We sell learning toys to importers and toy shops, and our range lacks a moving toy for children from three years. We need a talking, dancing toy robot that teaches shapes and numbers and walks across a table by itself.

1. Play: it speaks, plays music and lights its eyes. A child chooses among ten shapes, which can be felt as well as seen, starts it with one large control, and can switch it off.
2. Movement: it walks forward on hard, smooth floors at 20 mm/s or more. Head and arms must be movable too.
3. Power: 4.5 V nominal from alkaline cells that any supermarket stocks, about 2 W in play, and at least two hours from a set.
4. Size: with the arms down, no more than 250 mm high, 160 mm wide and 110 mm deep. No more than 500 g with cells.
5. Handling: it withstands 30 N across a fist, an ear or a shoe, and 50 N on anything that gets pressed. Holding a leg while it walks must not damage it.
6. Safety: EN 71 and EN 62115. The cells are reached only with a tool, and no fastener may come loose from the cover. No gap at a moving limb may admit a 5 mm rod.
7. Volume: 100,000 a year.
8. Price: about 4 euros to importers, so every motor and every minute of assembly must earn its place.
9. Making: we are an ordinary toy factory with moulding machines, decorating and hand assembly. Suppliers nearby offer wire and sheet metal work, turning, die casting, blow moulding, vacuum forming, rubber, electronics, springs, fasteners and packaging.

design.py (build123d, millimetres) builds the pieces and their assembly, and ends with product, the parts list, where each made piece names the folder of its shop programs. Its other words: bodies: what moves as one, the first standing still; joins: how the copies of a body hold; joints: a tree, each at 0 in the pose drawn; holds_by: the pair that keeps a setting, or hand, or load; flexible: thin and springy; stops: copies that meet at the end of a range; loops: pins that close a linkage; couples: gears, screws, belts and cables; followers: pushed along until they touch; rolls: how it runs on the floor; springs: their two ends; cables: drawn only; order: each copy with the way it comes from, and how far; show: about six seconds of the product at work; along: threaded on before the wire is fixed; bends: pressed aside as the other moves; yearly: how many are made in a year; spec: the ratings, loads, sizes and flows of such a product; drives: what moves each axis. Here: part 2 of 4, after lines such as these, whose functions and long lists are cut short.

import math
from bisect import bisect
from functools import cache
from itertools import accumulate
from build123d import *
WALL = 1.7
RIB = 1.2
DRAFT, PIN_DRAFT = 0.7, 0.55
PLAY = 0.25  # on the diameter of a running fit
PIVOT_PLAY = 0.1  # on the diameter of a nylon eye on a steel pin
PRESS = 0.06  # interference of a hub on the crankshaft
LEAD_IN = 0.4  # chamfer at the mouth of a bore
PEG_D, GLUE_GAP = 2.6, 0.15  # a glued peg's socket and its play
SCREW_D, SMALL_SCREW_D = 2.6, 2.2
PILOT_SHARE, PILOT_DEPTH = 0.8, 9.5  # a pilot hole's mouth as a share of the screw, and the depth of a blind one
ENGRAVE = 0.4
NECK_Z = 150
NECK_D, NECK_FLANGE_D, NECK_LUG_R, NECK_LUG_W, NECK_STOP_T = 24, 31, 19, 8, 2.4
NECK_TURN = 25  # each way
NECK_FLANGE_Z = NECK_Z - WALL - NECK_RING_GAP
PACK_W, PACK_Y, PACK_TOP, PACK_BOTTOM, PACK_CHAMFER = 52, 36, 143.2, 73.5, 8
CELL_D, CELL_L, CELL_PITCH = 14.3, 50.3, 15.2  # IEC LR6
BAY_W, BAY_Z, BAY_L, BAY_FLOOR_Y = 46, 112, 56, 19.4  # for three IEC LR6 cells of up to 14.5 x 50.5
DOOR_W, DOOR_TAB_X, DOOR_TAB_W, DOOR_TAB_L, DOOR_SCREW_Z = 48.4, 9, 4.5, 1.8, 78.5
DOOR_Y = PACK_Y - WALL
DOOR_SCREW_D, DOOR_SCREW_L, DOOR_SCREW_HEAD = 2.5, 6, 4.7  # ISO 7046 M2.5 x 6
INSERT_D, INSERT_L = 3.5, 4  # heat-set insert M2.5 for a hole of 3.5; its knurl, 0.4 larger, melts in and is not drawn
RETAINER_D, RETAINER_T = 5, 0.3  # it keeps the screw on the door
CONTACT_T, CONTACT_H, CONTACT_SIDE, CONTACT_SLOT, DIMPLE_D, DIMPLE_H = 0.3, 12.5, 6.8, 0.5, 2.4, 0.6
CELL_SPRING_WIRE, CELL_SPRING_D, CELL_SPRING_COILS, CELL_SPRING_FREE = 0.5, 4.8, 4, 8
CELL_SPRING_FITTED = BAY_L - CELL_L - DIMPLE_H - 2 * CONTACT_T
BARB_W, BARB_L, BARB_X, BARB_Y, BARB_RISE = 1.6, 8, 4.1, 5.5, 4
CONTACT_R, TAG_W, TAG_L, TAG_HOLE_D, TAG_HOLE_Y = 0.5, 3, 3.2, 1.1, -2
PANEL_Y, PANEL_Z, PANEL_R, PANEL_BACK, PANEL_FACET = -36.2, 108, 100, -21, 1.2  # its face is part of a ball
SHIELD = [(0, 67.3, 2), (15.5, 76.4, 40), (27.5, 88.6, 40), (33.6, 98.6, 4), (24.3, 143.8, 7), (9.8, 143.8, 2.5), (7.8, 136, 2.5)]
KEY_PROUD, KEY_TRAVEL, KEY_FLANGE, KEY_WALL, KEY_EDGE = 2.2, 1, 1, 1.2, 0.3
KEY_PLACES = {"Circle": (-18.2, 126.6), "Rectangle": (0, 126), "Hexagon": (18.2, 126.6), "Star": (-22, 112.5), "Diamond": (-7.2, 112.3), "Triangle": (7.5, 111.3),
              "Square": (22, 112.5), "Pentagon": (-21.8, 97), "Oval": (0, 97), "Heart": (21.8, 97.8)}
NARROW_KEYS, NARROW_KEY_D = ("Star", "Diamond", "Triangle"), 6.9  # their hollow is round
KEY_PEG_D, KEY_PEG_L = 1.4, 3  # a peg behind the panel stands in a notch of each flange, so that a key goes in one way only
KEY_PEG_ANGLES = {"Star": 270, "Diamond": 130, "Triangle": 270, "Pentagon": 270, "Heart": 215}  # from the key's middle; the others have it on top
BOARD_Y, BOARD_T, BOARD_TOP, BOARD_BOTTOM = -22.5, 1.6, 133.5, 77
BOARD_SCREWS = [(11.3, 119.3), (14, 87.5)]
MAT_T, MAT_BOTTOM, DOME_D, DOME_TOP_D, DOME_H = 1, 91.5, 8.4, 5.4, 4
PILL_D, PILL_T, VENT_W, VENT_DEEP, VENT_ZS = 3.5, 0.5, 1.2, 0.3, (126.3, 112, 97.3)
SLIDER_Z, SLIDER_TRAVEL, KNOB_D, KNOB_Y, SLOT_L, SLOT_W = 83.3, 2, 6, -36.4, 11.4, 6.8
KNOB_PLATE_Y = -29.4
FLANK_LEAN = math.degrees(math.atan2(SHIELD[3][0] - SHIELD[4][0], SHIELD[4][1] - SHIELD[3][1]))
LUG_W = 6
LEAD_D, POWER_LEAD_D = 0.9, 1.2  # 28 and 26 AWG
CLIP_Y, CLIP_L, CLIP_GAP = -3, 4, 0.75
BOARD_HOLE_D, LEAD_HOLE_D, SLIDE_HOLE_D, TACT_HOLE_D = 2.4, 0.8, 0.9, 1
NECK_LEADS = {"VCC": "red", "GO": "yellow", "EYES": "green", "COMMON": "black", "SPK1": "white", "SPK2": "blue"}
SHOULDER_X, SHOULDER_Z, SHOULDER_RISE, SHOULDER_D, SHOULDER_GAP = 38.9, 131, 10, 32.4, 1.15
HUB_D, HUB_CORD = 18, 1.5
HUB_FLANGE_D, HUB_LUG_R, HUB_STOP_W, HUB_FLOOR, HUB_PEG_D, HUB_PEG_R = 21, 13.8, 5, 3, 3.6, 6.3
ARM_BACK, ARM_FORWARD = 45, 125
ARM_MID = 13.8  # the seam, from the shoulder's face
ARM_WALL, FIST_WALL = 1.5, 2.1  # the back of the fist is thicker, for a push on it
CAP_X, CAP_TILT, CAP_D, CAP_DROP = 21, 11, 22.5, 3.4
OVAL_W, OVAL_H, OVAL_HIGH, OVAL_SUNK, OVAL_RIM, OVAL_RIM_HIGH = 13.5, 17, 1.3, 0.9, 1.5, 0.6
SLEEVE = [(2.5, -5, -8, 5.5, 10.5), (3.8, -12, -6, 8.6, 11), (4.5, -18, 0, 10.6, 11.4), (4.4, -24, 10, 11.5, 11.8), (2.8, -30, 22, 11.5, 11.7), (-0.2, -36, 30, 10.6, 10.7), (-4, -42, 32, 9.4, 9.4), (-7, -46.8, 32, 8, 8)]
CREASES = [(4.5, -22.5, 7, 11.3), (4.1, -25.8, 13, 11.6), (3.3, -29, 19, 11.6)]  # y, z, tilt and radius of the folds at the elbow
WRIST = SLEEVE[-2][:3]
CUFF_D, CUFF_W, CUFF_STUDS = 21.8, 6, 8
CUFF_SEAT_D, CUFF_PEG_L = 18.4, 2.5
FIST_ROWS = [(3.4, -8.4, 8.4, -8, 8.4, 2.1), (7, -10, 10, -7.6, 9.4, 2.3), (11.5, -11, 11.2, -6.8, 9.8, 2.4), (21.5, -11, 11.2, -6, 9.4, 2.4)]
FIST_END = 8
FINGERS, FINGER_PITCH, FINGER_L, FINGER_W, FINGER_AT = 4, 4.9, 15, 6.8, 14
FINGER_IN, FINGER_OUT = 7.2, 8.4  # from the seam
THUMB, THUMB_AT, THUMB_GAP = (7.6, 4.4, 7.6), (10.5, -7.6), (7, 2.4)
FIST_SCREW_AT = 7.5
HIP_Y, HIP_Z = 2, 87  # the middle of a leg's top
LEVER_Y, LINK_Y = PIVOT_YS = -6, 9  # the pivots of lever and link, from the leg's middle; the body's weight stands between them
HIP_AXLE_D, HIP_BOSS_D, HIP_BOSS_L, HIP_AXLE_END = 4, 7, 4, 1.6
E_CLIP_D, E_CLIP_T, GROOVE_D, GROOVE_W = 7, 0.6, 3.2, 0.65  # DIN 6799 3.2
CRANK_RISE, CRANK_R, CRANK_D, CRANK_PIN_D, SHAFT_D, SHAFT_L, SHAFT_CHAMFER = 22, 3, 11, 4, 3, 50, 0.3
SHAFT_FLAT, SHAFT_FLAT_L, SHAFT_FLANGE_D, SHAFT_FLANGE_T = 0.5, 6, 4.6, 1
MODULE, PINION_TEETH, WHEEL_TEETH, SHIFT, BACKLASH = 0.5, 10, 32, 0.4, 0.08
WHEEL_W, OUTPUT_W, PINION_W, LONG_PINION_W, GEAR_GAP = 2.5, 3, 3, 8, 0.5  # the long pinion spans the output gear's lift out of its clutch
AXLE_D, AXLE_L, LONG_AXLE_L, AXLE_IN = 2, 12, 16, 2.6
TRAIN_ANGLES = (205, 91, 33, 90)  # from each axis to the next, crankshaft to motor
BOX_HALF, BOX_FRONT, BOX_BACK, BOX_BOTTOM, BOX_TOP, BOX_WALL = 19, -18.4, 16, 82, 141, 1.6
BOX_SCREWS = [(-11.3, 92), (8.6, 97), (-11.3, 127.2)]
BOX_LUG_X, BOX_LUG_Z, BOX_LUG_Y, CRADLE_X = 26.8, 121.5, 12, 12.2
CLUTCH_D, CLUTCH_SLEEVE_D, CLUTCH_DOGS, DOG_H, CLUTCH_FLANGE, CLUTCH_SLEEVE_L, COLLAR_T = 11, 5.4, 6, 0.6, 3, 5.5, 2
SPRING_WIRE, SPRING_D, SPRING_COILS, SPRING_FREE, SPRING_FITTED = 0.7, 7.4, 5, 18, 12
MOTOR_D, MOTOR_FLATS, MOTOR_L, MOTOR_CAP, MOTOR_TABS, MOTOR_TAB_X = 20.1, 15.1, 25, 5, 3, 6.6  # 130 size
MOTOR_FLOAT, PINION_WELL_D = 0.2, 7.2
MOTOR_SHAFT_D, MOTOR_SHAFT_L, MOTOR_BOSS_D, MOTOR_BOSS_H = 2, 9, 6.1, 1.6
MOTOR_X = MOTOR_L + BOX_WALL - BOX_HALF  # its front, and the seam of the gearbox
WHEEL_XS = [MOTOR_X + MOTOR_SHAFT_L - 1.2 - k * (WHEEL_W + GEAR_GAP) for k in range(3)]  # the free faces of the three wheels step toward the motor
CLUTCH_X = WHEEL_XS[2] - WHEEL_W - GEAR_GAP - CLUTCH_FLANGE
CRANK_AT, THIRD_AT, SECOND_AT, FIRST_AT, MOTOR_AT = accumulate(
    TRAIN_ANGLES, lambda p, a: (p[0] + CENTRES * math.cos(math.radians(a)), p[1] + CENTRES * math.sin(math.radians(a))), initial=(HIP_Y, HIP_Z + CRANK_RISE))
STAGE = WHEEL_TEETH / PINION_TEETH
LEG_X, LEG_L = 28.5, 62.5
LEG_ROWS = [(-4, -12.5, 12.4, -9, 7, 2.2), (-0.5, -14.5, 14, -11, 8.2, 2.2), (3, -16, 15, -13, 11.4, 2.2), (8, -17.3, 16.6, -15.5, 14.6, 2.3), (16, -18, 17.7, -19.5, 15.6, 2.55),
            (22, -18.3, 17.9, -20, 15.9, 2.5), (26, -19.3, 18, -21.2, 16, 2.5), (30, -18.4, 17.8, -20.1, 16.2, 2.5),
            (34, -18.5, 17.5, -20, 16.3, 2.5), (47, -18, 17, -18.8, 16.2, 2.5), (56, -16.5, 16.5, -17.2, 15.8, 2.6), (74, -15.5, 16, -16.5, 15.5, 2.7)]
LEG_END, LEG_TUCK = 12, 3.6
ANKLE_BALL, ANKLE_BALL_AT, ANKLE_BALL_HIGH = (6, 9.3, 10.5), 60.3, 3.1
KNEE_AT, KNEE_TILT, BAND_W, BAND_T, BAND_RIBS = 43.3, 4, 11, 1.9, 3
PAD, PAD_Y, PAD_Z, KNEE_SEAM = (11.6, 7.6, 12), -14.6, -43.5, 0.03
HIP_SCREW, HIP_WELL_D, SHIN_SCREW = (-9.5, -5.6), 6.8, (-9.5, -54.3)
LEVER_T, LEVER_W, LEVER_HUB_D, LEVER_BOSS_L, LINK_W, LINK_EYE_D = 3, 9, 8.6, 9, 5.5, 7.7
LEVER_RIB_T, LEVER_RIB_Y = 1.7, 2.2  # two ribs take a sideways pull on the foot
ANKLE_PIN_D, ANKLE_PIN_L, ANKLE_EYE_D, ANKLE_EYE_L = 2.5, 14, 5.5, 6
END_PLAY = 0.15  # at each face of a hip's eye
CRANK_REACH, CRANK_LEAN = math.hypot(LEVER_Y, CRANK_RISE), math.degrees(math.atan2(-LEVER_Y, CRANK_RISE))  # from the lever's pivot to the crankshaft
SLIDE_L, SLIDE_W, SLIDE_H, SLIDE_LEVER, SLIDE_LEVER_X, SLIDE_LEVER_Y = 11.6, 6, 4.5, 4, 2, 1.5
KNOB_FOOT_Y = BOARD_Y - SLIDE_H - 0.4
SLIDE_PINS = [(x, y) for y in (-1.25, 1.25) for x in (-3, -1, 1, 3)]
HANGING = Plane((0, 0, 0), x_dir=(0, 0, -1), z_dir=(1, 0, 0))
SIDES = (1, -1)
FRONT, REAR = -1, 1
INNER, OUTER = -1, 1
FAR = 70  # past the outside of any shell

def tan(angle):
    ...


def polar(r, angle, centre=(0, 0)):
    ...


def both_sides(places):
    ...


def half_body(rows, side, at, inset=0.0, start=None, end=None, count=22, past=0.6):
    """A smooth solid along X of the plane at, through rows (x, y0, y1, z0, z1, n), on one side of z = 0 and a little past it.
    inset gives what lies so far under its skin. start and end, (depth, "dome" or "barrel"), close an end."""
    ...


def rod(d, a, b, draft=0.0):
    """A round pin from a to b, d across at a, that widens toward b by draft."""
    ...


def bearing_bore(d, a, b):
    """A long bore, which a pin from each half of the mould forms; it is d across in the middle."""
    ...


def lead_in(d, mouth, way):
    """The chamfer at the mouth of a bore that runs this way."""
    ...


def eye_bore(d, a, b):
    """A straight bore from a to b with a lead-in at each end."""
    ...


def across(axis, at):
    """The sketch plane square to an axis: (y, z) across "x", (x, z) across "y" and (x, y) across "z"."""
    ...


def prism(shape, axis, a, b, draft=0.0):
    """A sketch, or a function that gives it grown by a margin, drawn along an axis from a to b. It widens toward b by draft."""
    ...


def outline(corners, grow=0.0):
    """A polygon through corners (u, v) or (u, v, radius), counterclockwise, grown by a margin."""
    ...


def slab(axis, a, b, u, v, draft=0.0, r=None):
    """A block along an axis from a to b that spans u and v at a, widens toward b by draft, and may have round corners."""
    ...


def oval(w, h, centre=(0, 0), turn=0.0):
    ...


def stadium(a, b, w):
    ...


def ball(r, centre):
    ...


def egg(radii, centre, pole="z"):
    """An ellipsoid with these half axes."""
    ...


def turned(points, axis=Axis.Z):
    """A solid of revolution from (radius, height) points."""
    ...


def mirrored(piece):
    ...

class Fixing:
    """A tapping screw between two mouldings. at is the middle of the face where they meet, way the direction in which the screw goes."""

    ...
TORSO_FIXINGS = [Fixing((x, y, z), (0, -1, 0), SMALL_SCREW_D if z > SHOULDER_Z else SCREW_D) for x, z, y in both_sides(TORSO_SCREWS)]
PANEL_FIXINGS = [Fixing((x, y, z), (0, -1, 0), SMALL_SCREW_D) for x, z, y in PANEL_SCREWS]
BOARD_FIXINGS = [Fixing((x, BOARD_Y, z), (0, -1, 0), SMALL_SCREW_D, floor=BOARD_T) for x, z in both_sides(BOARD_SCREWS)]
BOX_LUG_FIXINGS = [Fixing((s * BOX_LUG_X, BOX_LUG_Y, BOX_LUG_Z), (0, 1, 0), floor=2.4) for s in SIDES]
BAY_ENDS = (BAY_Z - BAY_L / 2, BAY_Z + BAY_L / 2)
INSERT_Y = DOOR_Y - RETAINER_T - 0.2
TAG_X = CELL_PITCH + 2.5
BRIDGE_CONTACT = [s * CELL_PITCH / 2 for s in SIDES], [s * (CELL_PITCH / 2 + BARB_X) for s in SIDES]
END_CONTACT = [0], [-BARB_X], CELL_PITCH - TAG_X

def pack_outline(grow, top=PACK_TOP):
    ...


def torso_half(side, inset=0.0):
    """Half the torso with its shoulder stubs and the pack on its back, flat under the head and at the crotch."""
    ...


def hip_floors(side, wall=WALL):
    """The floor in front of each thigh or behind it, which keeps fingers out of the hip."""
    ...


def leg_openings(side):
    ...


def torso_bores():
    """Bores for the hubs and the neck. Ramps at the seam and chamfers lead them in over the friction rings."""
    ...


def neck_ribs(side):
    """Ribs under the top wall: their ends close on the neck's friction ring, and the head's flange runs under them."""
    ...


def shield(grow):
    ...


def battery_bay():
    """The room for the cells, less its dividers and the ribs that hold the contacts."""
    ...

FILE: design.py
def bay_windows():
    """Channels for the door's tabs and the contacts' barbs, and slots for their solder tags; all are cored from inside."""
    tabs = [slab("y", DOOR_Y + 0.15, 10, (x - DOOR_TAB_W / 2 - 0.2, x + DOOR_TAB_W / 2 + 0.2), (BAY_ENDS[1] - 0.1, BAY_ENDS[1] + DOOR_TAB_L + 0.1), DRAFT) for x in (DOOR_TAB_X, -DOOR_TAB_X)]
    tags = [slab("y", BAY_FLOOR_Y + 0.5, 10, (s * TAG_X - TAG_W / 2 - 0.3, s * TAG_X + TAG_W / 2 + 0.3), (BAY_Z + s * (BAY_L / 2 + 0.3), BAY_Z + s * (BAY_L / 2 - 1.2))) for s in SIDES]
    barbs = [slab("y", BAY_FLOOR_Y + BARB_Y + BARB_L / 2 + 0.1, 10, (s * x - BARB_W / 2 - 0.2, s * x + BARB_W / 2 + 0.2), (BAY_Z + s * (BAY_L / 2 + 0.65), BAY_Z + s * (BAY_L / 2 - 0.9)), PIN_DRAFT)
             for s in SIDES for x in (-CELL_PITCH - BARB_X, BARB_X, CELL_PITCH + BARB_X)]
    return tabs + tags + barbs


def insert_seat():
    """The blind hole for the door's insert, and over it a recess for the screw's retainer."""
    return [rod(d, (0, y, DOOR_SCREW_Z), (0, FAR, DOOR_SCREW_Z)) for d, y in ((INSERT_D - PRESS, INSERT_Y - INSERT_L - 1), (RETAINER_D + 1, INSERT_Y))]


@cache
def make_torso_rear():
    stop_x = NECK_LUG_R * math.sin(math.radians(NECK_TURN)) + NECK_LUG_W / 2 * math.cos(math.radians(NECK_TURN))
    stop_y = NECK_LUG_R * math.cos(math.radians(NECK_TURN)) - NECK_LUG_W / 2
    with BuildPart() as room:
        add(torso_half(REAR, WALL))
        add(slab("y", BAY_FLOOR_Y - WALL, FAR / 1.5, (-BAY_W / 2 - WALL, BAY_W / 2 + WALL), (BAY_ENDS[0] - WALL, BAY_ENDS[1] + WALL), DRAFT, r=2.4), mode=Mode.SUBTRACT)
        add([*[f.tube(cup=2.4) for f in TORSO_FIXINGS], *[f.boss() for f in BOX_LUG_FIXINGS]], mode=Mode.SUBTRACT)
        add(rod(2 * INSERT_D + 0.6, (0, INSERT_Y - INSERT_L - 1 - RIB, DOOR_SCREW_Z), (0, FAR, DOOR_SCREW_Z), DRAFT), mode=Mode.SUBTRACT)
        add([*neck_ribs(REAR), *hip_floors(REAR)], mode=Mode.SUBTRACT)
        for s in SIDES:
            add(slab("y", stop_y, FAR / 2, (s * (stop_x + 0.05), s * (stop_x + 0.05 + NECK_STOP_T)), (NECK_FLANGE_Z - 2, NECK_Z + 2), DRAFT), mode=Mode.SUBTRACT)  # stops of the neck
            cradle = slab("y", BOX_BACK - 8, FAR / 1.5, (s * CRADLE_X, s * (CRADLE_X + RIB)), (BOX_BOTTOM - 4.5, NECK_Z + 1), DRAFT)
            cradle -= slab("y", BOX_BACK - 5, 0, (-FAR, FAR), (BOX_TOP + 2.2, NECK_Z + 2), DRAFT)  # room for the neck's flange
            cradle -= slab("y", BOX_BACK, 0, (-FAR, FAR), (BOX_BOTTOM - 0.05, BOX_TOP + 0.05), DRAFT)
            add(cradle, mode=Mode.SUBTRACT)  # the gearbox lies in two ribs, which also carry a load on the head
    with BuildPart() as torso:
        add(torso_half(REAR))
        add(room.part, mode=Mode.SUBTRACT)
        add([*leg_openings(REAR), *torso_bores(), *[f.well() for f in TORSO_FIXINGS]], mode=Mode.SUBTRACT)
        add(battery_bay(), mode=Mode.SUBTRACT)
        add(slab("y", DOOR_Y, FAR, (-DOOR_W / 2 - 0.15, DOOR_W / 2 + 0.15), (PACK_BOTTOM - 3, BAY_ENDS[1] + 0.1)), mode=Mode.SUBTRACT)
        add(bay_windows(), mode=Mode.SUBTRACT)
        add(insert_seat(), mode=Mode.SUBTRACT)
    return torso.part


@cache
def make_battery_door():
    top = BAY_ENDS[1] - 0.1
    with BuildPart() as door:
        add(prism(pack_outline(0), "y", DOOR_Y, PACK_Y))
        add(slab("y", 0, FAR, (-DOOR_W / 2, DOOR_W / 2), (0, top)), mode=Mode.INTERSECT)
        add([slab("y", DOOR_Y - RIB, DOOR_Y, (x - DOOR_TAB_W / 2, x + DOOR_TAB_W / 2), (top - 1.8, top + DOOR_TAB_L), r=0.5) for x in (DOOR_TAB_X, -DOOR_TAB_X)])
        with Locations(Plane((0, PACK_Y, DOOR_SCREW_Z), z_dir=(0, 1, 0))):
            CounterSinkHole(DOOR_SCREW_D / 2 + 0.15, DOOR_SCREW_HEAD / 2, counter_sink_angle=90)
        add([prism(stadium((-6, z), (6, z), 1.2), "y", PACK_Y - ENGRAVE, FAR) for z in (BAY_ENDS[0] + 2.5 * k for k in range(1, 4))], mode=Mode.SUBTRACT)  # thumb grip
    return door.part


def contact(cells, barbs, tag_x=None):
    """A plate that stands in the bay's slots, y up from the floor. A dimple meets each cell's plus or centres its spring; barbs catch in the wall."""
    with BuildPart() as plate:
        with BuildSketch():
            with Locations((0, CONTACT_H / 2)):
                RectangleRounded(max(cells) - min(cells) + 2 * CONTACT_SIDE, CONTACT_H, CONTACT_R)
            if tag_x is not None:
                with Locations((tag_x, -TAG_L / 2)):
                    Rectangle(TAG_W, TAG_L)
                with Locations((tag_x, TAG_HOLE_Y)):
                    Circle(TAG_HOLE_D / 2, mode=Mode.SUBTRACT)
        extrude(amount=CONTACT_T)
        for x in cells:
            for z, mode in ((CONTACT_T, Mode.ADD), (0, Mode.SUBTRACT)):
                add(rod(DIMPLE_D, (x, CELL_D / 2, z + DIMPLE_H), (x, CELL_D / 2, z), 45), mode=mode)
        for x in barbs:
            root, tongue = Pos(x, BARB_Y - BARB_L / 2, CONTACT_T / 2), ((-BARB_W / 2, BARB_W / 2), (0, BARB_L))
            add(root * slab("z", -CONTACT_T, CONTACT_T, *tongue), mode=Mode.SUBTRACT)
            add(root * Rot(-BARB_RISE, 0, 0) * slab("z", -CONTACT_T / 2, CONTACT_T / 2, tongue[0], (-0.05, BARB_L)))
    return plate.part


@cache
def make_bridge_contact():
    return contact(*BRIDGE_CONTACT)


@cache
def make_end_contact():
    return contact(*END_CONTACT)


def coil(d, wire, length):
    with BuildPart() as spring:
        Cylinder(d / 2, length, align=(Align.CENTER, Align.CENTER, Align.MIN))
        Hole(d / 2 - wire)
    return spring.part


def make_cell_spring():
    return coil(CELL_SPRING_D, CELL_SPRING_WIRE, CELL_SPRING_FITTED)


# ================================================================ chest panel and keys
def panel_ball(inset):
    return ball(PANEL_R - inset, (0, PANEL_Y + PANEL_R, PANEL_Z))


def key_outline(name, grow=0.0):
    """A key seen from the front, at its place on the panel."""
    x, z = KEY_PLACES[name]
    if name == "Circle":
        with BuildSketch() as disc:
            with Locations((x, z)):
                Circle(6 + grow)
        return disc.sketch
    if name == "Oval":
        return oval(17 + 2 * grow, 9 + 2 * grow, (x, z))
    corners = {
        "Rectangle": [(-7.3, -3.9, 0.6), (7.3, -3.9, 0.6), (7.3, 3.9, 0.6), (-7.3, 3.9, 0.6)],
        "Hexagon": [(*polar(6.2, 60 * k), 0.6) for k in range(6)],
        "Star": [(*polar(3.3 if k % 2 else 6.9, 90 + 36 * k), 0.3 if k % 2 else 0.5) for k in range(10)],
        "Diamond": [(0, -7.3, 0.5), (4.5, 0, 0.5), (0, 7.3, 0.5), (-4.5, 0, 0.5)],
        "Triangle": [(*polar(6.7, 90 + 120 * k), 0.5) for k in range(3)],
        "Square": [(-4.7, -4.7, 0.6), (4.7, -4.7, 0.6), (4.7, 4.7, 0.6), (-4.7, 4.7, 0.6)],
        "Pentagon": [(*polar(6, 90 + 72 * k), 0.6) for k in range(5)],
        "Heart": [(0, -6.2, 0.8), (8.3, 1.4, 3.3), (3.6, 6.2, 3.3), (0, 3.3, 0.3), (-3.6, 6.2, 3.3), (-8.3, 1.4, 3.3)],
    }[name]
    return outline([(x + u, z + v, r) for u, v, r in corners], grow)


def key_peg(name):
    """Where a key's peg stands: on the rim of its flange."""
    middle, way = KEY_PLACES[name], polar(1, KEY_PEG_ANGLES.get(name, 90))
    spot = key_outline(name, KEY_FLANGE).wire().distance_to_with_closest_points(Edge.make_line(middle, Vector(middle) + Vector(way) * FAR))[1]
    return spot.X, spot.Y


def panel_depth(x, z, inset):
    return PANEL_Y + PANEL_R - math.sqrt((PANEL_R - inset) ** 2 - x ** 2 - (z - PANEL_Z) ** 2)


def slider_slot(grow):
    reach = (SLOT_L - SLOT_W) / 2
    return stadium((-reach, SLIDER_Z), (reach, SLIDER_Z), SLOT_W + 2 * grow)


def panel_half(inset):
    """The panel's outside: a skirt in the torso's window, and sloping sides up to its round face."""
    back = PANEL_BACK + 0.5 * inset
    with BuildPart() as panel:
        add(prism(lambda g: shield(g - inset), "y", back, PANEL_Y - 1, -1.5))
        add(panel_ball(inset), mode=Mode.INTERSECT)
    return panel.part


@cache
def make_panel():
    with BuildPart() as room:
        add(panel_half(WALL))
        add([f.boss(20) for f in BOARD_FIXINGS], mode=Mode.SUBTRACT)
        add(prism(lambda g: slider_slot(RIB + g), "y", KNOB_PLATE_Y - 0.1, PANEL_Y, DRAFT), mode=Mode.SUBTRACT)
    with BuildPart() as panel:
        add(panel_half(0))
        chamfer(panel.faces().filter_by(GeomType.SPHERE)[0].edges(), PANEL_FACET)
        add(prism(lambda g: slider_slot(g + 0.4), "y", PANEL_Y, PANEL_Y + 5, 15) & panel_ball(-0.5))  # lip round the slot
        add(room.part, mode=Mode.SUBTRACT)
        for x, z in map(key_peg, KEY_PLACES):
            root = panel_depth(x, z, WALL)
            add(Pos(x, root, z) * Rot(-90, 0, 0) * turned([(0, -0.5), (KEY_PEG_D / 2, -0.5), (KEY_PEG_D / 2 - 0.05, KEY_PEG_L - 0.3), (KEY_PEG_D / 2 - 0.3, KEY_PEG_L), (0, KEY_PEG_L)]))
        for f in PANEL_FIXINGS:  # lugs that reach behind the torso's skin
            add(panel_lug(f))
            add(f.hole(), mode=Mode.SUBTRACT)
        add([prism(key_outline(name, PLAY), "y", PANEL_Y - 1, BOARD_Y - DOME_H - 1) for name in KEY_PLACES], mode=Mode.SUBTRACT)
        add(prism(slider_slot, "y", KNOB_PLATE_Y, PANEL_Y, 3), mode=Mode.SUBTRACT)
    return panel.part


def lug_frame(f):
    """Its origin is on the screw, and its x points away from the panel's skirt."""
    return Pos(f.at.X, 0, f.at.Z) * Rot(0, -90 + (math.copysign(90 - FLANK_LEAN, f.at.X) if f.at.X else 0), 0)


def lug_reach(f):
    """From the screw to the skirt."""
    x, z, _ = SHIELD[3]
    return (abs(f.at.X) - x + (f.at.Z - z) * tan(FLANK_LEAN)) * math.cos(math.radians(FLANK_LEAN)) if f.at.X else f.at.Z - SHIELD[-1][1]


def panel_lug(f):
    """A leg on the skirt's rim with an eye at its end."""
    y, skirt, w = f.at.Y, -lug_reach(f), LUG_W / 2
    lean = (y + WALL - PANEL_BACK) * tan(DRAFT)
    with BuildPart() as lug:
        for level, less in ((PANEL_BACK, 0), (y + WALL, lean)):
            with BuildSketch(across("y", level)):
                add(outline([(skirt - WALL + 0.1 + less, less - w), (skirt + less, less - w), (skirt + less, w - less), (skirt - WALL + 0.1 + less, w - less)]))
        loft()
        add(prism(outline([(skirt - 0.6, 0.2 - w), (2.6, 0.2 - w, 2.5), (2.6, w - 0.2, 2.5), (skirt - 0.6, w - 0.2)]), "y", y, y + WALL))
    return lug_frame(f) * lug.part


def key_hollow(name, wall=KEY_WALL):
    x, z = KEY_PLACES[name]
    back, front = BOARD_Y - DOME_H, PANEL_Y - KEY_PROUD - 1
    if name in NARROW_KEYS:
        hollow = rod(NARROW_KEY_D - 2 * wall, (x, back, z), (x, front, z), -DRAFT)
    else:
        hollow = prism(lambda g: key_outline(name, g - wall), "y", back, front, -DRAFT)
    return hollow & panel_ball(wall - KEY_PROUD)


@cache
def key(name):
    """A hollow cap that follows the panel, with a notched flange behind it and a stem on the mat's dome."""
    (x, z), (u, v) = KEY_PLACES[name], key_peg(name)
    flange = prism(key_outline(name, KEY_FLANGE) & shield(-WALL - 0.6), "y", BOARD_Y, PANEL_Y) - rod(KEY_PEG_D + 0.4, (u, BOARD_Y, v), (u, PANEL_Y, v))
    with BuildPart() as cap:
        add(prism(lambda g: key_outline(name, g), "y", BOARD_Y - DOME_H, PANEL_Y - KEY_PROUD - 1, -DRAFT) & panel_ball(-KEY_PROUD))
        fillet(cap.faces().filter_by(GeomType.SPHERE).edges(), KEY_EDGE)
        add(flange & panel_ball(WALL + 0.02))
        add(panel_ball(WALL + 1), mode=Mode.SUBTRACT)
        add(key_hollow(name), mode=Mode.SUBTRACT)
        add(rod(2, (x, BOARD_Y - DOME_H, z), (x, PANEL_Y - KEY_PROUD, z), DRAFT) & panel_ball(KEY_WALL / 2 - KEY_PROUD))
    return cap.part


def make_circle_key():
    return key("Circle")


def make_rectangle_key():
    return key("Rectangle")


def make_hexagon_key():
    return key("Hexagon")


def make_star_key():
    return key("Star")


def make_diamond_key():
    return key("Diamond")


def make_triangle_key():
    return key("Triangle")


def make_square_key():
    return key("Square")


def make_pentagon_key():
    return key("Pentagon")


def make_oval_key():
    return key("Oval")


def make_heart_key():
    return key("Heart")


@cache
def make_slider_knob():
    """A round grip on a plate that catches behind the slot; it sits over the switch's lever. z = 0 faces the switch."""
    plate, top = KNOB_FOOT_Y - KNOB_PLATE_Y, KNOB_FOOT_Y - KNOB_Y
    with BuildPart() as knob:
        add(rod(KNOB_D, (0, 0, 0), (0, 0, top), -DRAFT))
        fillet(knob.edges().sort_by(Axis.Z)[-1], 1.8)
        add(slab("z", plate - RIB, plate, (-KNOB_D / 2 - 0.2, KNOB_D / 2 + 0.2), (-SLOT_W / 2 - 0.8, SLOT_W / 2 + 0.8), r=2))
        add(slab("z", 0, top - 1.8, (-SLIDE_LEVER_X / 2 - 0.12, SLIDE_LEVER_X / 2 + 0.12), (-SLIDE_LEVER_Y / 2 - 0.12, SLIDE_LEVER_Y / 2 + 0.12), -DRAFT), mode=Mode.SUBTRACT)
    return knob.part


def board_corners(bottom=BOARD_BOTTOM):
    """The main board inside the panel's skirt, (x, z) from its lower right corner round."""
    half = [(8, BOARD_BOTTOM), (20, 85.5), (26.5, MAT_BOTTOM), (30.3, 99.2), (23.3, BOARD_TOP)]
    half = [p for p in half if p[1] >= bottom]
    return half + [(-x, z) for x, z in half[::-1]]


def on_board(x, z):
    """The main board's y is the robot's -z."""
    return x, PANEL_Z - z


@cache
def make_main_board():
    """Its parts lie on top, toward the gearbox; the keys' pads and the slide switch underneath."""
    holes = [(BOARD_HOLE_D, both_sides(BOARD_SCREWS)), (SLIDE_HOLE_D, [(x, SLIDER_Z - y) for x, y in SLIDE_PINS])]
    with BuildPart() as board:
        with BuildSketch():
            Polygon(*[on_board(*corner) for corner in board_corners()[::-1]], align=None)
            for d, places in holes:
                with Locations(*[on_board(*place) for place in places]):
                    Circle(d / 2, mode=Mode.SUBTRACT)
        extrude(amount=BOARD_T)
    return board.part


def dome_profile(inside):
    r, top = DOME_D / 2, DOME_TOP_D / 2
    if inside:
        return [(0, KEY_TRAVEL + PILL_T), (top - 0.9, KEY_TRAVEL + PILL_T), (top - 0.8, 2.3), (top - 0.3, 2.3), (r - 0.5, 0.6), (r - 0.5, -1), (0, -1)]
    return [(0, 0.5), (r + 0.3, 0.5), (r + 0.3, MAT_T), (top + 0.1, 2.9), (top, DOME_H), (0, DOME_H)]


def dome_places():
    return [Pos(x, z - PANEL_Z) for x, z in KEY_PLACES.values()]


def mat_vents():
    """A groove under each row of domes lets their air out."""
    return [slab("x", -FAR / 2, FAR / 2, (z - PANEL_Z - VENT_W / 2, z - PANEL_Z + VENT_W / 2), (-1, VENT_DEEP)) for z in VENT_ZS]


@cache
def make_key_mat():
    """A silicone sheet with a dome for each key, cured onto the carbon pills that bridge the pads. z = 0 lies on the board."""
    places = dome_places()
    with BuildPart() as mat:
        with BuildSketch():
            add(outline([(x, z - PANEL_Z, 1) for x, z in board_corners(MAT_BOTTOM)]))
            with Locations(*[(x, z - PANEL_Z) for x, z in both_sides(BOARD_SCREWS[:1])]):
                Circle(SMALL_SCREW_D + 0.03, mode=Mode.SUBTRACT)
        extrude(amount=MAT_T)
        add([p * turned(dome_profile(False)) for p in places])
        add([p * turned(dome_profile(True)) for p in places], mode=Mode.SUBTRACT)
        add(mat_vents(), mode=Mode.SUBTRACT)
    return mat.part


# ================================================================ arms
def limb_plane(y, z, tilt):
    """A plane across the arm; its z runs down the arm."""
    return Plane((ARM_MID, y, z), x_dir=(1, 0, 0), z_dir=(0, -math.sin(math.radians(tilt)), -math.cos(math.radians(tilt))))


FOREARM = Plane(limb_plane(*WRIST).origin, x_dir=limb_plane(*WRIST).z_dir, z_dir=(1, 0, 0))
CAP = Rot(0, -CAP_TILT, 0) * Pos(CAP_X * math.cos(math.radians(CAP_TILT)), 0, -CAP_X * math.sin(math.radians(CAP_TILT)))
HUB_FIXING = Fixing((ARM_WALL, 0, 0), (1, 0, 0), floor=ARM_WALL + HUB_FLOOR)
FIST_FIXING = Fixing(FOREARM.from_local_coords((FIST_SCREW_AT, 1.5, 0)), (1, 0, 0), SMALL_SCREW_D, floor=ARM_WALL)
LUG_ANGLE = 180 - (ARM_BACK + ARM_FORWARD) / 2  # half the width of the hub's lug, with half the stop
HUB_TURN = (ARM_FORWARD - ARM_BACK) / 2 - 90  # of the lug's middle from straight up, with the arm hanging
HUB_UNDER = -SHOULDER_GAP - WALL - 0.15  # where its flange bears on the torso's wall
HUB_PEGS = [polar(s * HUB_PEG_R, 90 + HUB_TURN) for s in SIDES]


def shoulder_barrel(side, inset):
    r, cap = SHOULDER_D / 2 - inset, CAP_D / 2 - 0.3 * inset
    drop = CAP_DROP / (SHOULDER_D - CAP_D) * 2
    with BuildPart() as barrel:
        add(turned([(0, inset), (r - 0.7, inset), (r - 0.3, inset + 0.4), (r, ARM_MID), (r - 0.3, 2 * ARM_MID + 4), (0, 2 * ARM_MID + 4)], Axis.X))
        if side == OUTER:
            add(CAP * turned([(0, -30), (cap + 10, -30), (cap + 10, -inset - 10 * drop), (cap, -inset), (0, -inset)], Axis.X), mode=Mode.INTERSECT)
    return barrel.part


def sleeve(inset):
    def ring(y, z, tilt, w, d):
        points = [limb_plane(y, z, tilt).from_local_coords(((w - inset) * u, (d - inset) * v)) for u, v in (polar(1, 22.5 * k + 40) for k in range(16))]
        return Wire([Edge.make_spline(points, periodic=True, parameters=list(range(17)))])

    return Solid.make_loft([ring(*row) for row in SLEEVE])


def oval_outline(grow):
    return oval(OVAL_W + 2 * grow, OVAL_H + 2 * grow)


def oval_seat(grow):
    return prism(oval_outline(grow), "x", 0, FAR) & CAP * slab("x", OVAL_RIM_HIGH - OVAL_SUNK, 5, (-FAR, FAR), (-FAR, FAR))


def oval_socket():
    return rod(PEG_D, (ARM_WALL + 10, 0, 0), (FAR, 0, 0))


def thumb_gap():
    """The half moon between thumb and forefinger."""
    return FOREARM * egg((THUMB_GAP[0] / 2, 2 * ARM_WALL + 2, THUMB_GAP[1]), (THUMB_AT[0] + 0.5, FIST_ROWS[2][1], 0))

@cache
def arm_half(side, inset=0.0):
    """All of an arm that lies on one side of its seam."""
    with BuildPart() as arm:
        add(shoulder_barrel(side, inset))
        add(sleeve(inset))
        add(half_body(FIST_ROWS, side, FOREARM, inset * FIST_WALL / ARM_WALL if side == OUTER else inset, end=(FIST_END, "dome"), count=18))
        if not inset:
            add([Solid.make_torus(r - 0.7, 1.15, limb_plane(y, z, tilt)) for y, z, tilt, r in CREASES])
            finger = (FINGER_L / 2, FINGER_W / 2, FINGER_IN if side == INNER else FINGER_OUT)
            add([FOREARM * egg(finger, (FINGER_AT + 0.7 * (0 < k < FINGERS - 1), (k - (FINGERS - 1) / 2) * FINGER_PITCH + 0.3, 0)) for k in range(FINGERS)])
            add(FOREARM * egg(THUMB, (*THUMB_AT, 0)) if side == INNER else CAP * prism(lambda g: oval_outline(OVAL_RIM + g), "x", OVAL_RIM_HIGH, -0.3, 35))
        add(slab("x", ARM_MID - side * 0.2 * inset, ARM_MID + side * FAR, (-FAR, FAR), (-FAR, FAR)), mode=Mode.INTERSECT)
    return arm.part


def cuff_socket(side):
    return limb_plane(*WRIST) * rod(PEG_D, (side * (CUFF_SEAT_D / 2 - CUFF_PEG_L - 0.5), 0, 0), (side * CUFF_D, 0, 0))


def cuff_groove():
    w = CUFF_W / 2 + 0.1
    return limb_plane(*WRIST) * turned([(CUFF_SEAT_D / 2, -w), (CUFF_D, -w), (CUFF_D, w), (CUFF_SEAT_D / 2, w)])


@cache
def make_left_arm_inner():
    tube = FIST_FIXING.tube(20, cup=1)
    with BuildPart() as arm:
        add(arm_half(INNER))
        add(arm_half(INNER, ARM_WALL) - tube - (rod(2 * SCREW_D + 2 * RIB + 0.4, (ARM_WALL + 1.5, 0, 0), (0.5, 0, 0)) - rod(2 * SCREW_D + PLAY, (ARM_WALL, 0, 0), (ARM_MID, 0, 0))), mode=Mode.SUBTRACT)
        add(tube & slab("x", ARM_MID, FAR, (-FAR, FAR), (-FAR, FAR)))
        add([FIST_FIXING.well(20), HUB_FIXING.hole(), cuff_groove(), cuff_socket(INNER)], mode=Mode.SUBTRACT)
        add([rod(HUB_PEG_D + 0.2, (-1, y, z), (ARM_WALL + 1, y, z)) for y, z in HUB_PEGS], mode=Mode.SUBTRACT)
    return arm.part


@cache
def make_left_arm_outer():
    post = rod(2 * SCREW_D, HUB_FIXING.at, (CAP_X + 2, 0, 0), DRAFT)
    with BuildPart() as arm:
        add(arm_half(OUTER))
        add(arm_half(OUTER, ARM_WALL) - [post, FIST_FIXING.boss(20)], mode=Mode.SUBTRACT)
        add(post & slab("x", 0, ARM_MID, (-FAR, FAR), (-FAR, FAR)))
        add([HUB_FIXING.pilot(10), oval_socket(), cuff_groove(), cuff_socket(OUTER)], mode=Mode.SUBTRACT)
        add([oval_seat(0.1), thumb_gap()], mode=Mode.SUBTRACT)
    return arm.part


def make_right_arm_inner():
    return mirrored(make_left_arm_inner())


def make_right_arm_outer():
    return mirrored(make_left_arm_outer())


@cache
def make_shoulder_oval():
    r = (OVAL_H ** 2 / 4 + OVAL_HIGH ** 2) / (2 * OVAL_HIGH)
    with BuildPart() as badge:
        add(oval_seat(0))
        add(CAP * Pos(OVAL_RIM_HIGH + OVAL_HIGH + 0.2 - r, 0, 0) * Rot(0, 0, 180) * Solid.make_sphere(r), mode=Mode.INTERSECT)
        add(rod(PEG_D - GLUE_GAP, (CAP_X - 5, 0, 0), (CAP_X + 0.8, 0, 0)))
        chamfer(badge.edges().sort_by(Axis.X)[0], 0.3)
    return badge.part


@cache
def make_wrist_band():
    """Half a studded band, pegged and solvent-welded to its half of the arm over all of its seat."""
    r, w, seat = CUFF_D / 2, CUFF_W / 2, CUFF_SEAT_D / 2 + GLUE_GAP / 3
    with BuildPart() as band:
        add(turned([(0, -w), (r - 0.6, -w), (r - 0.1, 0.6 - w), (r, 0), (r - 0.1, w - 0.6), (r - 0.6, w), (0, w)]))
        add([ball(1.3, (*polar(r - 0.8, 360 * (k + 0.5) / CUFF_STUDS), 0)) for k in range(CUFF_STUDS)])
        Hole(seat)
        add(slab("x", KNEE_SEAM, CUFF_D, (-CUFF_D, CUFF_D), (0.01 - w, w - 0.01), -DRAFT), mode=Mode.INTERSECT)
        add(rod(PEG_D - GLUE_GAP, (seat - CUFF_PEG_L, 0, 0), (seat + 0.5, 0, 0)))
        chamfer(band.faces().filter_by(Axis.X).sort_by(Axis.X)[-1].edges(), 0.3)
    return band.part


@cache
def make_shoulder_hub():
    """A cup that turns in the torso: its flange holds the arm on, its pegs turn with the arm and the ends of its broad lug meet the stop. z = 0 lies on the arm."""
    with BuildPart() as hub:
        with BuildSketch(Plane.XY.offset(HUB_UNDER)):
            Circle(HUB_LUG_R)
            add(outline([(0, 0), polar(FAR, 90 + LUG_ANGLE), (0, -FAR), polar(FAR, 90 - LUG_ANGLE)], HUB_STOP_W / 2 + 0.03), mode=Mode.SUBTRACT)
            Circle(HUB_FLANGE_D / 2)
        extrude(amount=-WALL)
        add(rod(HUB_D, (0, 0, HUB_UNDER), (0, 0, 0)))
        chamfer(hub.edges().sort_by(Axis.Z)[-1], 0.3)
        add(rod(HUB_D - 2 * WALL, (0, 0, -HUB_FLOOR), (0, 0, -10), 1), mode=Mode.SUBTRACT)
        add([rod(HUB_PEG_D, (0, s * HUB_PEG_R, 0), (0, s * HUB_PEG_R, ARM_WALL + 0.8), -1) for s in SIDES])
        Hole(SCREW_D / 2 + 0.15)
    return hub.part


# ================================================================ gearbox
BOX_FIXINGS = [Fixing((MOTOR_X, y, z), (-1, 0, 0), floor=BOX_WALL) for y, z in BOX_SCREWS]
BOX_INSIDE = BOX_HALF - BOX_WALL
HIP_AXLES = [(HIP_Y + y, HIP_Z) for y in PIVOT_YS]
GROOVE_X = LEG_X + LEVER_T / 2 + END_PLAY
LEVER_HUB_X = BOX_HALF + END_PLAY - LEG_X  # the hub's end, from the leg's middle
CRANK_H, CRANK_T = LEG_X - LEVER_T / 2 - BOX_HALF - 0.5, 2.2
GEARS = list(zip((FIRST_AT, SECOND_AT, THIRD_AT), WHEEL_XS, (PINION_W, PINION_W, LONG_PINION_W)))  # axis, free face and pinion's width
AXLES = [(centre, x + AXLE_IN - length, x + AXLE_IN) for (centre, x, _), length in zip(GEARS, (AXLE_L, AXLE_L, LONG_AXLE_L))]
OUTPUT_X = CLUTCH_X - DOG_H - OUTPUT_W
COLLAR_X = OUTPUT_X - SPRING_FITTED
SHAFT_FLANGE_X = COLLAR_X - COLLAR_T


def gear_outline(teeth, tip=None):
    """Involute teeth of 20 degrees; the pinions are shifted out and the wheels in."""
    shift, pitch = SHIFT if teeth == PINION_TEETH else -SHIFT, MODULE * teeth / 2
    base, root = pitch * math.cos(math.radians(20)), pitch + (shift - 1.25) * MODULE
    tip = tip or pitch + (min(shift, 0.2) + 1) * MODULE

    def half_tooth(r):
        roll = math.acos(min(base / r, 1))
        thick = MODULE * (math.pi / 2 + 2 * shift * tan(20)) - BACKLASH / 2
        return math.degrees(thick / (2 * pitch) + tan(20) - math.radians(20) - math.tan(roll) + roll)

    flank = [(r, half_tooth(r)) for r in (root, base + 0.3 * (tip - base), tip)]
    foot = (base, half_tooth(base))
    with BuildSketch() as gear:
        with BuildLine():
            for k in range(teeth):
                a = 360 * k / teeth
                for s in SIDES:
                    Line(polar(root, a + s * foot[1]), polar(base, a + s * foot[1]))
                    ThreePointArc(*[polar(r, a + s * half) for r, half in (foot, *flank[1:])])
                ThreePointArc(*[polar(tip, a + s * flank[2][1]) for s in (-1, 0, 1)])
                ThreePointArc(polar(root, a + foot[1]), polar(root, a + 180 / teeth), polar(root, a + 360 / teeth - foot[1]))
        make_face()
    return gear.sketch


def gear_phases():
    """The angles at which the output gear, the three compound gears and the motor's pinion stand in mesh."""
    return list(accumulate(TRAIN_ANGLES, lambda wheel, way: way + 180 + 180 / PINION_TEETH + (way - wheel) * STAGE, initial=0))


def box_outline(grow):
    return outline([(BOX_FRONT, BOX_BOTTOM, 5), (BOX_BACK, BOX_BOTTOM, 2.5), (BOX_BACK, BOX_TOP, 3), (BOX_FRONT, BOX_TOP, 5)], grow)


def box_half(side):
    """A tray with a spacer for the link and a slotted lug on its outside, and the seats of the axles and the crankshaft inside."""
    face, floor = side * BOX_HALF, side * BOX_INSIDE
    with BuildPart() as tray:
        add(prism(box_outline, "x", MOTOR_X, face, -DRAFT))
        add(prism(lambda g: box_outline(g - BOX_WALL), "x", MOTOR_X, floor, -DRAFT), mode=Mode.SUBTRACT)
        add([slab("x", MOTOR_X, face, (BOX_FRONT - 0.4, BOX_FRONT + RIB), (z - 1.2, z + 2), -DRAFT) for _, z in BOARD_SCREWS])  # they back the panel when it is pressed hard
        spacer, inner = side * (LEG_X - LEVER_T / 2 - END_PLAY), floor - side * HIP_BOSS_L
        add(rod(HIP_BOSS_D, (spacer, *HIP_AXLES[1]), (face, *HIP_AXLES[1]), PIN_DRAFT))
        for (y, z), end in zip(HIP_AXLES, (face, spacer)):  # a boss that runs into the walls beside it
            add(slab("x", inner, floor, (y - HIP_BOSS_D / 2, y + HIP_BOSS_D / 2 + 0.6), (BOX_BOTTOM + 0.9, z + HIP_BOSS_D / 2), DRAFT, r=1.5))
            add([rod(HIP_AXLE_D + 0.07, ((face + floor) / 2, y, z), (x, y, z), PIN_DRAFT) for x in (inner, end)], mode=Mode.SUBTRACT)
            add(lead_in(HIP_AXLE_D + 0.15, (inner, y, z), (side, 0, 0)), mode=Mode.SUBTRACT)
        lug = side * (BOX_LUG_X + 3)
        add(slab("x", lug, face - side * 0.5, (BOX_LUG_Y - 2.4, BOX_LUG_Y - 0.05), (BOX_LUG_Z - 4, BOX_LUG_Z + 4), 0.5))
        add([slab("x", lug - side, face - side * 0.5, (BOX_LUG_Y - 6, BOX_LUG_Y - 2), (BOX_LUG_Z + s * 2.75, BOX_LUG_Z + s * 3.95), 0.5) for s in SIDES])
        add(prism(stadium((side * BOX_LUG_X, BOX_LUG_Z), (2 * lug, BOX_LUG_Z), SCREW_D + 0.3), "y", 0, BOX_BACK), mode=Mode.SUBTRACT)
        for centre, x, pinion in GEARS:
            tip, wall = (x + 0.2, 0.95) if side > 0 else (x - WHEEL_W - pinion - 0.2, 1.3)
            add(rod(AXLE_D + 2 * wall, (tip, *centre), (floor, *centre), DRAFT))
            add(lead_in(AXLE_D, (tip, *centre), (side, 0, 0)), mode=Mode.SUBTRACT)
        add([rod(AXLE_D + (0.06 if side > 0 else 0.02), (a, *centre), (b + 0.1, *centre)) for centre, a, b in AXLES], mode=Mode.SUBTRACT)
        add(rod(SHAFT_D + 2 * BOX_WALL, (floor - side * 1.5, *CRANK_AT), (floor, *CRANK_AT)))
        add([rod(SHAFT_D + 0.15, (-FAR, *CRANK_AT), (FAR, *CRANK_AT)), lead_in(SHAFT_D + 0.15, (floor - side * 1.5, *CRANK_AT), (side, 0, 0))], mode=Mode.SUBTRACT)
    return tray.part


def case_corings():
    """The long bearing posts and screw bosses are hollowed from outside."""
    ends = [(centre, a) for centre, a, _ in AXLES] + [(centre, MOTOR_X - PILOT_DEPTH) for centre in BOX_SCREWS]
    return [rod(SCREW_D, (x - RIB, *centre), (-BOX_HALF - 1, *centre), PIN_DRAFT) for centre, x in ends]


@cache
def make_gearbox_case():
    (y, z), floor = MOTOR_AT, -BOX_INSIDE
    with BuildPart() as case:
        add(box_half(-1))
        add([f.boss(MOTOR_X + BOX_INSIDE, PILOT_DEPTH) for f in BOX_FIXINGS])
        add(case_corings(), mode=Mode.SUBTRACT)
        for u, v in (((y - MOTOR_D / 2 - 0.15, BOX_FRONT + 1), (z + 1.5, z + 1.5 + RIB)), ((y + MOTOR_D / 2 + 0.25, BOX_BACK - 1), (z - RIB / 2, z + RIB / 2)),
                     ((y + 4.5, y + 4.5 + RIB), (z - MOTOR_FLATS / 2 - 0.25, z - MOTOR_FLATS / 2 - 3))):
            add(slab("x", MOTOR_X - 1, floor, u, v, 0.5))  # the motor's cradle
        add([rod(MOTOR_BOSS_D + 0.1, (-FAR, y, z), (floor + 1, y, z)), lead_in(MOTOR_BOSS_D + 0.1, (floor, y, z), (-1, 0, 0))], mode=Mode.SUBTRACT)
        add([slab("x", -FAR, floor + 1, (y + s * MOTOR_TAB_X - 1, y + s * MOTOR_TAB_X + 1), (z - 2, z + 2), r=0.5) for s in SIDES], mode=Mode.SUBTRACT)
    return case.part


def pinion_well():
    """Room for the pinion; the hole in its floor centres the motor's front boss."""
    return rod(PINION_WELL_D, (MOTOR_X + MOTOR_BOSS_H + MOTOR_FLOAT, *MOTOR_AT), (BOX_HALF + 1, *MOTOR_AT), DRAFT) + rod(MOTOR_BOSS_D + 0.1, (MOTOR_X, *MOTOR_AT), (BOX_HALF, *MOTOR_AT))


def lead_clip():
    """A finger on top of the cover. The neck's leads are pushed in sideways past its barb and it grips them, so that turning the head doesn't pull at their plug."""
    half, gap = len(NECK_LEADS) * (LEAD_D + 0.1) / 2 + 0.1, CLIP_GAP
    corners = [(half, -1), (half + RIB, -1), (half + RIB, gap + RIB), (-half - 1.6, gap + RIB), (-half - 1.6, gap + 0.4), (-half - 0.6, gap - 0.15), (-half - 0.3, gap - 0.15), (-half, gap), (half, gap)]
    return prism(lambda g: outline([(CLIP_Y + y, BOX_TOP + z) for y, z in corners], g), "x", MOTOR_X, MOTOR_X + CLIP_L, -DRAFT)


@cache
def make_gearbox_cover():
    nose = rod(PINION_WELL_D + 2 * RIB, (MOTOR_X + MOTOR_FLOAT, *MOTOR_AT), (BOX_INSIDE, *MOTOR_AT), DRAFT)
    wheel = rod(MODULE * (WHEEL_TEETH + 3), (BOX_INSIDE + 0.5, *FIRST_AT), (MOTOR_X, *FIRST_AT), DRAFT)
    with BuildPart() as cover:
        add(box_half(1))
        add([f.tube(BOX_INSIDE - MOTOR_X, cup=1.2 * (f.at.Z < CRANK_AT[1])) for f in BOX_FIXINGS])
        add(nose - wheel)  # it holds the motor in, and is open toward the first wheel
        add([*[f.well(BOX_HALF) for f in BOX_FIXINGS], pinion_well(), lead_in(MOTOR_BOSS_D + 0.1, (MOTOR_X + MOTOR_FLOAT, *MOTOR_AT), (1, 0, 0))], mode=Mode.SUBTRACT)
        add(lead_clip())
    return cover.part


@cache
def make_motor_pinion():
    """No larger than the motor's boss, so that it passes the boss's seat in the cover."""
    with BuildPart() as pinion:
        extrude(gear_outline(PINION_TEETH, MOTOR_BOSS_D / 2), 2 * WHEEL_W)
        Hole((MOTOR_SHAFT_D - 0.04) / 2)
        add(lead_in(MOTOR_SHAFT_D - 0.2, (0, 0, 0), (0, 0, 1)), mode=Mode.SUBTRACT)
    return pinion.part


def gear_bore(pinion):
    return bearing_bore(AXLE_D + 0.12, (0, 0, -1), (0, 0, WHEEL_W + pinion + 1))


def compound_gear(pinion):
    with BuildPart() as gear:
        extrude(gear_outline(WHEEL_TEETH), WHEEL_W)
        add(turned([(3.4, WHEEL_W), (3.6, WHEEL_W - 1), (5.6, WHEEL_W - 1), (5.8, WHEEL_W)]), mode=Mode.SUBTRACT)  # thins the web
        extrude(gear_outline(PINION_TEETH), WHEEL_W + pinion)
        add(gear_bore(pinion), mode=Mode.SUBTRACT)
    return gear.part


@cache
def make_compound_gear():
    return compound_gear(PINION_W)


@cache
def make_long_compound_gear():
    return compound_gear(LONG_PINION_W)


def dogs(grow):
    """Ridges across a face with flanks of 60 degrees, pointing to -z."""
    w = 0.5 + grow
    ridge = prism(outline([(-w, -DOG_H - grow), (w, -DOG_H - grow), (w + (DOG_H + 0.1) * tan(30), 0.1), (-w - (DOG_H + 0.1) * tan(30), 0.1)]), "x", CLUTCH_SLEEVE_D / 2 - 0.3, CLUTCH_D / 2 - 0.2 + 10 * grow)
    return [Rot(0, 0, 360 * k / CLUTCH_DOGS) * ridge for k in range(CLUTCH_DOGS)]


@cache
def make_output_gear():
    """It runs loose on the clutch hub, and the spring presses its grooves on the hub's ridges."""
    with BuildPart() as gear:
        extrude(gear_outline(WHEEL_TEETH), OUTPUT_W)
        add(rod(CLUTCH_D, (0, 0, 0), (0, 0, OUTPUT_W + DOG_H)))
        add([Pos(0, 0, OUTPUT_W + DOG_H) * d for d in dogs(0.03)], mode=Mode.SUBTRACT)
        Hole((CLUTCH_SLEEVE_D + 0.15) / 2)
    return gear.part


@cache
def make_clutch_hub():
    """It is pressed on the shaft's knurl until its sleeve meets the collar's, which sets the spring's length."""
    with BuildPart() as hub:
        add(rod(CLUTCH_D, (0, 0, 0), (0, 0, CLUTCH_FLANGE)))
        add(rod(CLUTCH_SLEEVE_D, (0, 0, 0), (0, 0, -CLUTCH_SLEEVE_L), -PIN_DRAFT))
        chamfer(hub.edges().sort_by(Axis.Z)[0], 0.3)
        add(dogs(0))
        Hole((SHAFT_D - PRESS) / 2)
        add(lead_in(SHAFT_D - PRESS, (0, 0, -CLUTCH_SLEEVE_L), (0, 0, 1)), mode=Mode.SUBTRACT)
    return hub.part


@cache
def make_spring_collar():
    """The spring's seat and a spacer in one; it slides on up to the shaft's flange."""
    length = CLUTCH_X - CLUTCH_SLEEVE_L - COLLAR_X
    with BuildPart() as collar:
        add(rod(CLUTCH_SLEEVE_D + 0.2, (0, 0, 0), (0, 0, length), -DRAFT))
        chamfer(collar.edges().sort_by(Axis.Z)[-1], 0.3)
        add(rod(SPRING_D + 1.6, (0, 0, -COLLAR_T), (0, 0, 0)))
        add([rod(SHAFT_D + 0.1, (0, 0, -COLLAR_T), (0, 0, length), PIN_DRAFT), lead_in(SHAFT_D, (0, 0, -COLLAR_T), (0, 0, 1))], mode=Mode.SUBTRACT)
    return collar.part


def make_clutch_spring():
    return coil(SPRING_D, SPRING_WIRE, SPRING_FITTED)


def shaft_flat(end):
    """What is taken off one end of the crankshaft. The two flats face opposite ways, and set the cranks half a turn apart."""
    return slab("z", end * (SHAFT_L / 2 - SHAFT_FLAT_L), end * SHAFT_L, (-end * (SHAFT_D / 2 - SHAFT_FLAT), -end * SHAFT_D), (-SHAFT_D, SHAFT_D))


@cache
def make_crankshaft():  # a straight knurl holds the clutch hub; it is drawn plain
    with BuildPart() as shaft:
        Cylinder(SHAFT_D / 2, SHAFT_L)
        chamfer(shaft.edges().filter_by(GeomType.CIRCLE), SHAFT_CHAMFER)
        add(rod(SHAFT_FLANGE_D, (0, 0, SHAFT_FLANGE_X - SHAFT_FLANGE_T), (0, 0, SHAFT_FLANGE_X)))
        add([shaft_flat(s) for s in SIDES], mode=Mode.SUBTRACT)
    return shaft.part


@cache
def make_crank():
    """z = 0 lies toward the gearbox; the pin is on +x, and the flat of the bore on -x."""
    deep = SHAFT_L / 2 - BOX_HALF - 0.2
    with BuildPart() as crank:
        add(turned([(0, 0), (SHAFT_D / 2 + 1.5, 0), (SHAFT_D / 2 + 1.6, CRANK_H - CRANK_T), (CRANK_D / 2, CRANK_H - CRANK_T), (CRANK_D / 2, CRANK_H), (0, CRANK_H)]))
        add(rod(CRANK_PIN_D, (CRANK_R, 0, CRANK_H), (CRANK_R, 0, CRANK_H + LEVER_T + 0.9)))
        chamfer(crank.edges().sort_by(Axis.Z)[-1], LEAD_IN)
        with BuildSketch():
            Circle((SHAFT_D - PRESS) / 2)
            with Locations((SHAFT_FLAT - (SHAFT_D - PRESS) / 2, 0)):
                Rectangle(SHAFT_D, SHAFT_D, align=(Align.MAX, Align.CENTER), mode=Mode.SUBTRACT)
        extrude(amount=deep, mode=Mode.SUBTRACT)
        add(rod(1, (0, 0, SHAFT_D / 2 - 0.2), (0, 0, 0), 45), mode=Mode.SUBTRACT)  # lead-in
    return crank.part


@cache
def make_hip_axle():
    """It passes through both walls of the gearbox and carries a lever or a link at each end."""
    with BuildPart() as axle:
        Cylinder(HIP_AXLE_D / 2, 2 * (GROOVE_X + HIP_AXLE_END))
        chamfer(axle.edges().filter_by(GeomType.CIRCLE), SHAFT_CHAMFER)
        add([turned([(GROOVE_D / 2, s * GROOVE_X), (HIP_AXLE_D, s * GROOVE_X), (HIP_AXLE_D, s * (GROOVE_X + GROOVE_W)), (GROOVE_D / 2, s * (GROOVE_X + GROOVE_W))]) for s in SIDES], mode=Mode.SUBTRACT)
    return axle.part


def ankle_eye(y):
    return rod(ANKLE_EYE_D, (-ANKLE_EYE_L / 2, y, -LEG_L), (ANKLE_EYE_L / 2, y, -LEG_L))


def ankle_bore(y):
    return eye_bore(ANKLE_PIN_D + PIVOT_PLAY, (-ANKLE_EYE_L / 2, y, -LEG_L), (ANKLE_EYE_L / 2, y, -LEG_L))


def hub_bore():
    return bearing_bore(HIP_AXLE_D + PIVOT_PLAY, (LEVER_HUB_X, LEVER_Y, 0), (LEVER_T / 2, LEVER_Y, 0))


@cache
def make_left_leg_lever():
    """Slot for the crank pin, a long hub on the hip axle, a ribbed shank with bosses for the leg's shells, and the ankle eye. The origin is the middle of the leg's top."""
    pivot, hub, half, boss = (LEVER_Y, 0), LEVER_HUB_X, LEVER_T / 2, LEVER_BOSS_L / 2
    slot = [polar(CRANK_REACH + s * (CRANK_R + 0.2), 90 - CRANK_LEAN, pivot) for s in SIDES]
    shin = SHIN_SCREW[1]
    ribs = prism(outline([(0, 0), (hub + 0.3, 0), (hub + 0.3, -LEG_L / 2.5), (0.3 - boss, shin + 4.5), (0.1 - ANKLE_EYE_L / 2, shin - 3), (0.1 - ANKLE_EYE_L / 2, -LEG_L), (0, -LEG_L)]), "y", -FAR, FAR)
    with BuildPart() as lever:
        with BuildSketch(Plane.YZ):
            add([stadium(pivot, slot[0], LEVER_W), stadium((LEVER_Y, -1), (LEVER_Y, -LEG_L), LEVER_W)])
            add([stadium((LEVER_Y, z), (y, z), 2 * SCREW_D + 0.8) for y, z in (HIP_SCREW, SHIN_SCREW, (0, -KNEE_AT))])
            add(stadium(*slot, CRANK_PIN_D + 0.2), mode=Mode.SUBTRACT)
            with Locations((0, -KNEE_AT)):
                Circle(SCREW_D / 2 + 0.15, mode=Mode.SUBTRACT)
        extrude(amount=half, both=True)
        add(rod(LEVER_HUB_D, (-half, *pivot), (hub, *pivot), -DRAFT))
        for y in (LEVER_Y - LEVER_RIB_Y, LEVER_Y + LEVER_RIB_Y):
            add(slab("x", -half, hub, (y - LEVER_RIB_T / 2, y + LEVER_RIB_T / 2), (0, -LEG_L), -DRAFT) & ribs)
        add(ankle_eye(LEVER_Y))
        for (y, z), inner in ((HIP_SCREW, hub + 0.15), (SHIN_SCREW, -boss)):
            add([rod(2 * SCREW_D, (0, y, z), (end, y, z), -DRAFT) for end in (inner, boss)])
            add(bearing_bore(PILOT_SHARE * SCREW_D - 0.05, (hub, y, z), (-hub, y, z)), mode=Mode.SUBTRACT)
        add([*hub_bore(), *ankle_bore(LEVER_Y)], mode=Mode.SUBTRACT)
        add([lead_in(HIP_AXLE_D + 2 * PIVOT_PLAY, (x, *pivot), (way, 0, 0)) for x, way in ((hub, 1), (half, -1))], mode=Mode.SUBTRACT)
    return lever.part


def make_right_leg_lever():
    return mirrored(make_left_leg_lever())


@cache
def make_parallel_link():
    """A rib on each face keeps it from buckling; the origin is its hip eye."""
    with BuildPart() as link:
        with BuildSketch(Plane.YZ):
            add(stadium((0, 0), (0, 1 - LEG_L), LINK_W))
            Circle(LINK_EYE_D / 2)
        extrude(amount=LEVER_T / 2, both=True)
        add(slab("x", 0.1 - ANKLE_EYE_L / 2, ANKLE_EYE_L / 2 - 0.1, (-LEVER_RIB_T / 2, LEVER_RIB_T / 2), (-LINK_EYE_D, -LEG_L)))
        add(ankle_eye(0))
        add([*eye_bore(HIP_AXLE_D + PIVOT_PLAY, (-LEVER_T / 2, 0, 0), (LEVER_T / 2, 0, 0)), *ankle_bore(0)], mode=Mode.SUBTRACT)
    return link.part


# ================================================================ legs
HIP_FIXING = Fixing((LEVER_BOSS_L / 2, *HIP_SCREW), (-1, 0, 0), well=HIP_WELL_D)
SHIN_FIXING = Fixing((-LEVER_BOSS_L / 2, *SHIN_SCREW), (1, 0, 0))
KNEE_FIXING = Fixing((LEVER_T / 2, 0, -KNEE_AT), (-1, 0, 0))  # under the knee band
KNEE_BOSS = Fixing((-LEVER_T / 2, 0, -KNEE_AT), (-1, 0, 0))
PLATE_X = ANKLE_EYE_L / 2 + 0.2


@cache
def leg_skin(side, inset=0.0):
    return half_body(LEG_ROWS, side, HANGING, inset, end=(LEG_END, "barrel"), count=36)


def side_of(side, start=0.0):
    return slab("x", start, side * FAR, (-FAR, FAR), (-2 * FAR, FAR))


def leg_half(side, inset=0.0):
    a, b, c = ANKLE_BALL
    skin = LEG_ROWS[-2][4 if side == OUTER else 3]
    with BuildPart() as half:
        add(leg_skin(side, inset))
        add(egg((a - inset, b - inset, c - inset), (skin + side * (ANKLE_BALL_HIGH - a - 0.3), 0, -ANKLE_BALL_AT)))
        add(side_of(side, -side * 0.2 * inset), mode=Mode.INTERSECT)
    return half.part
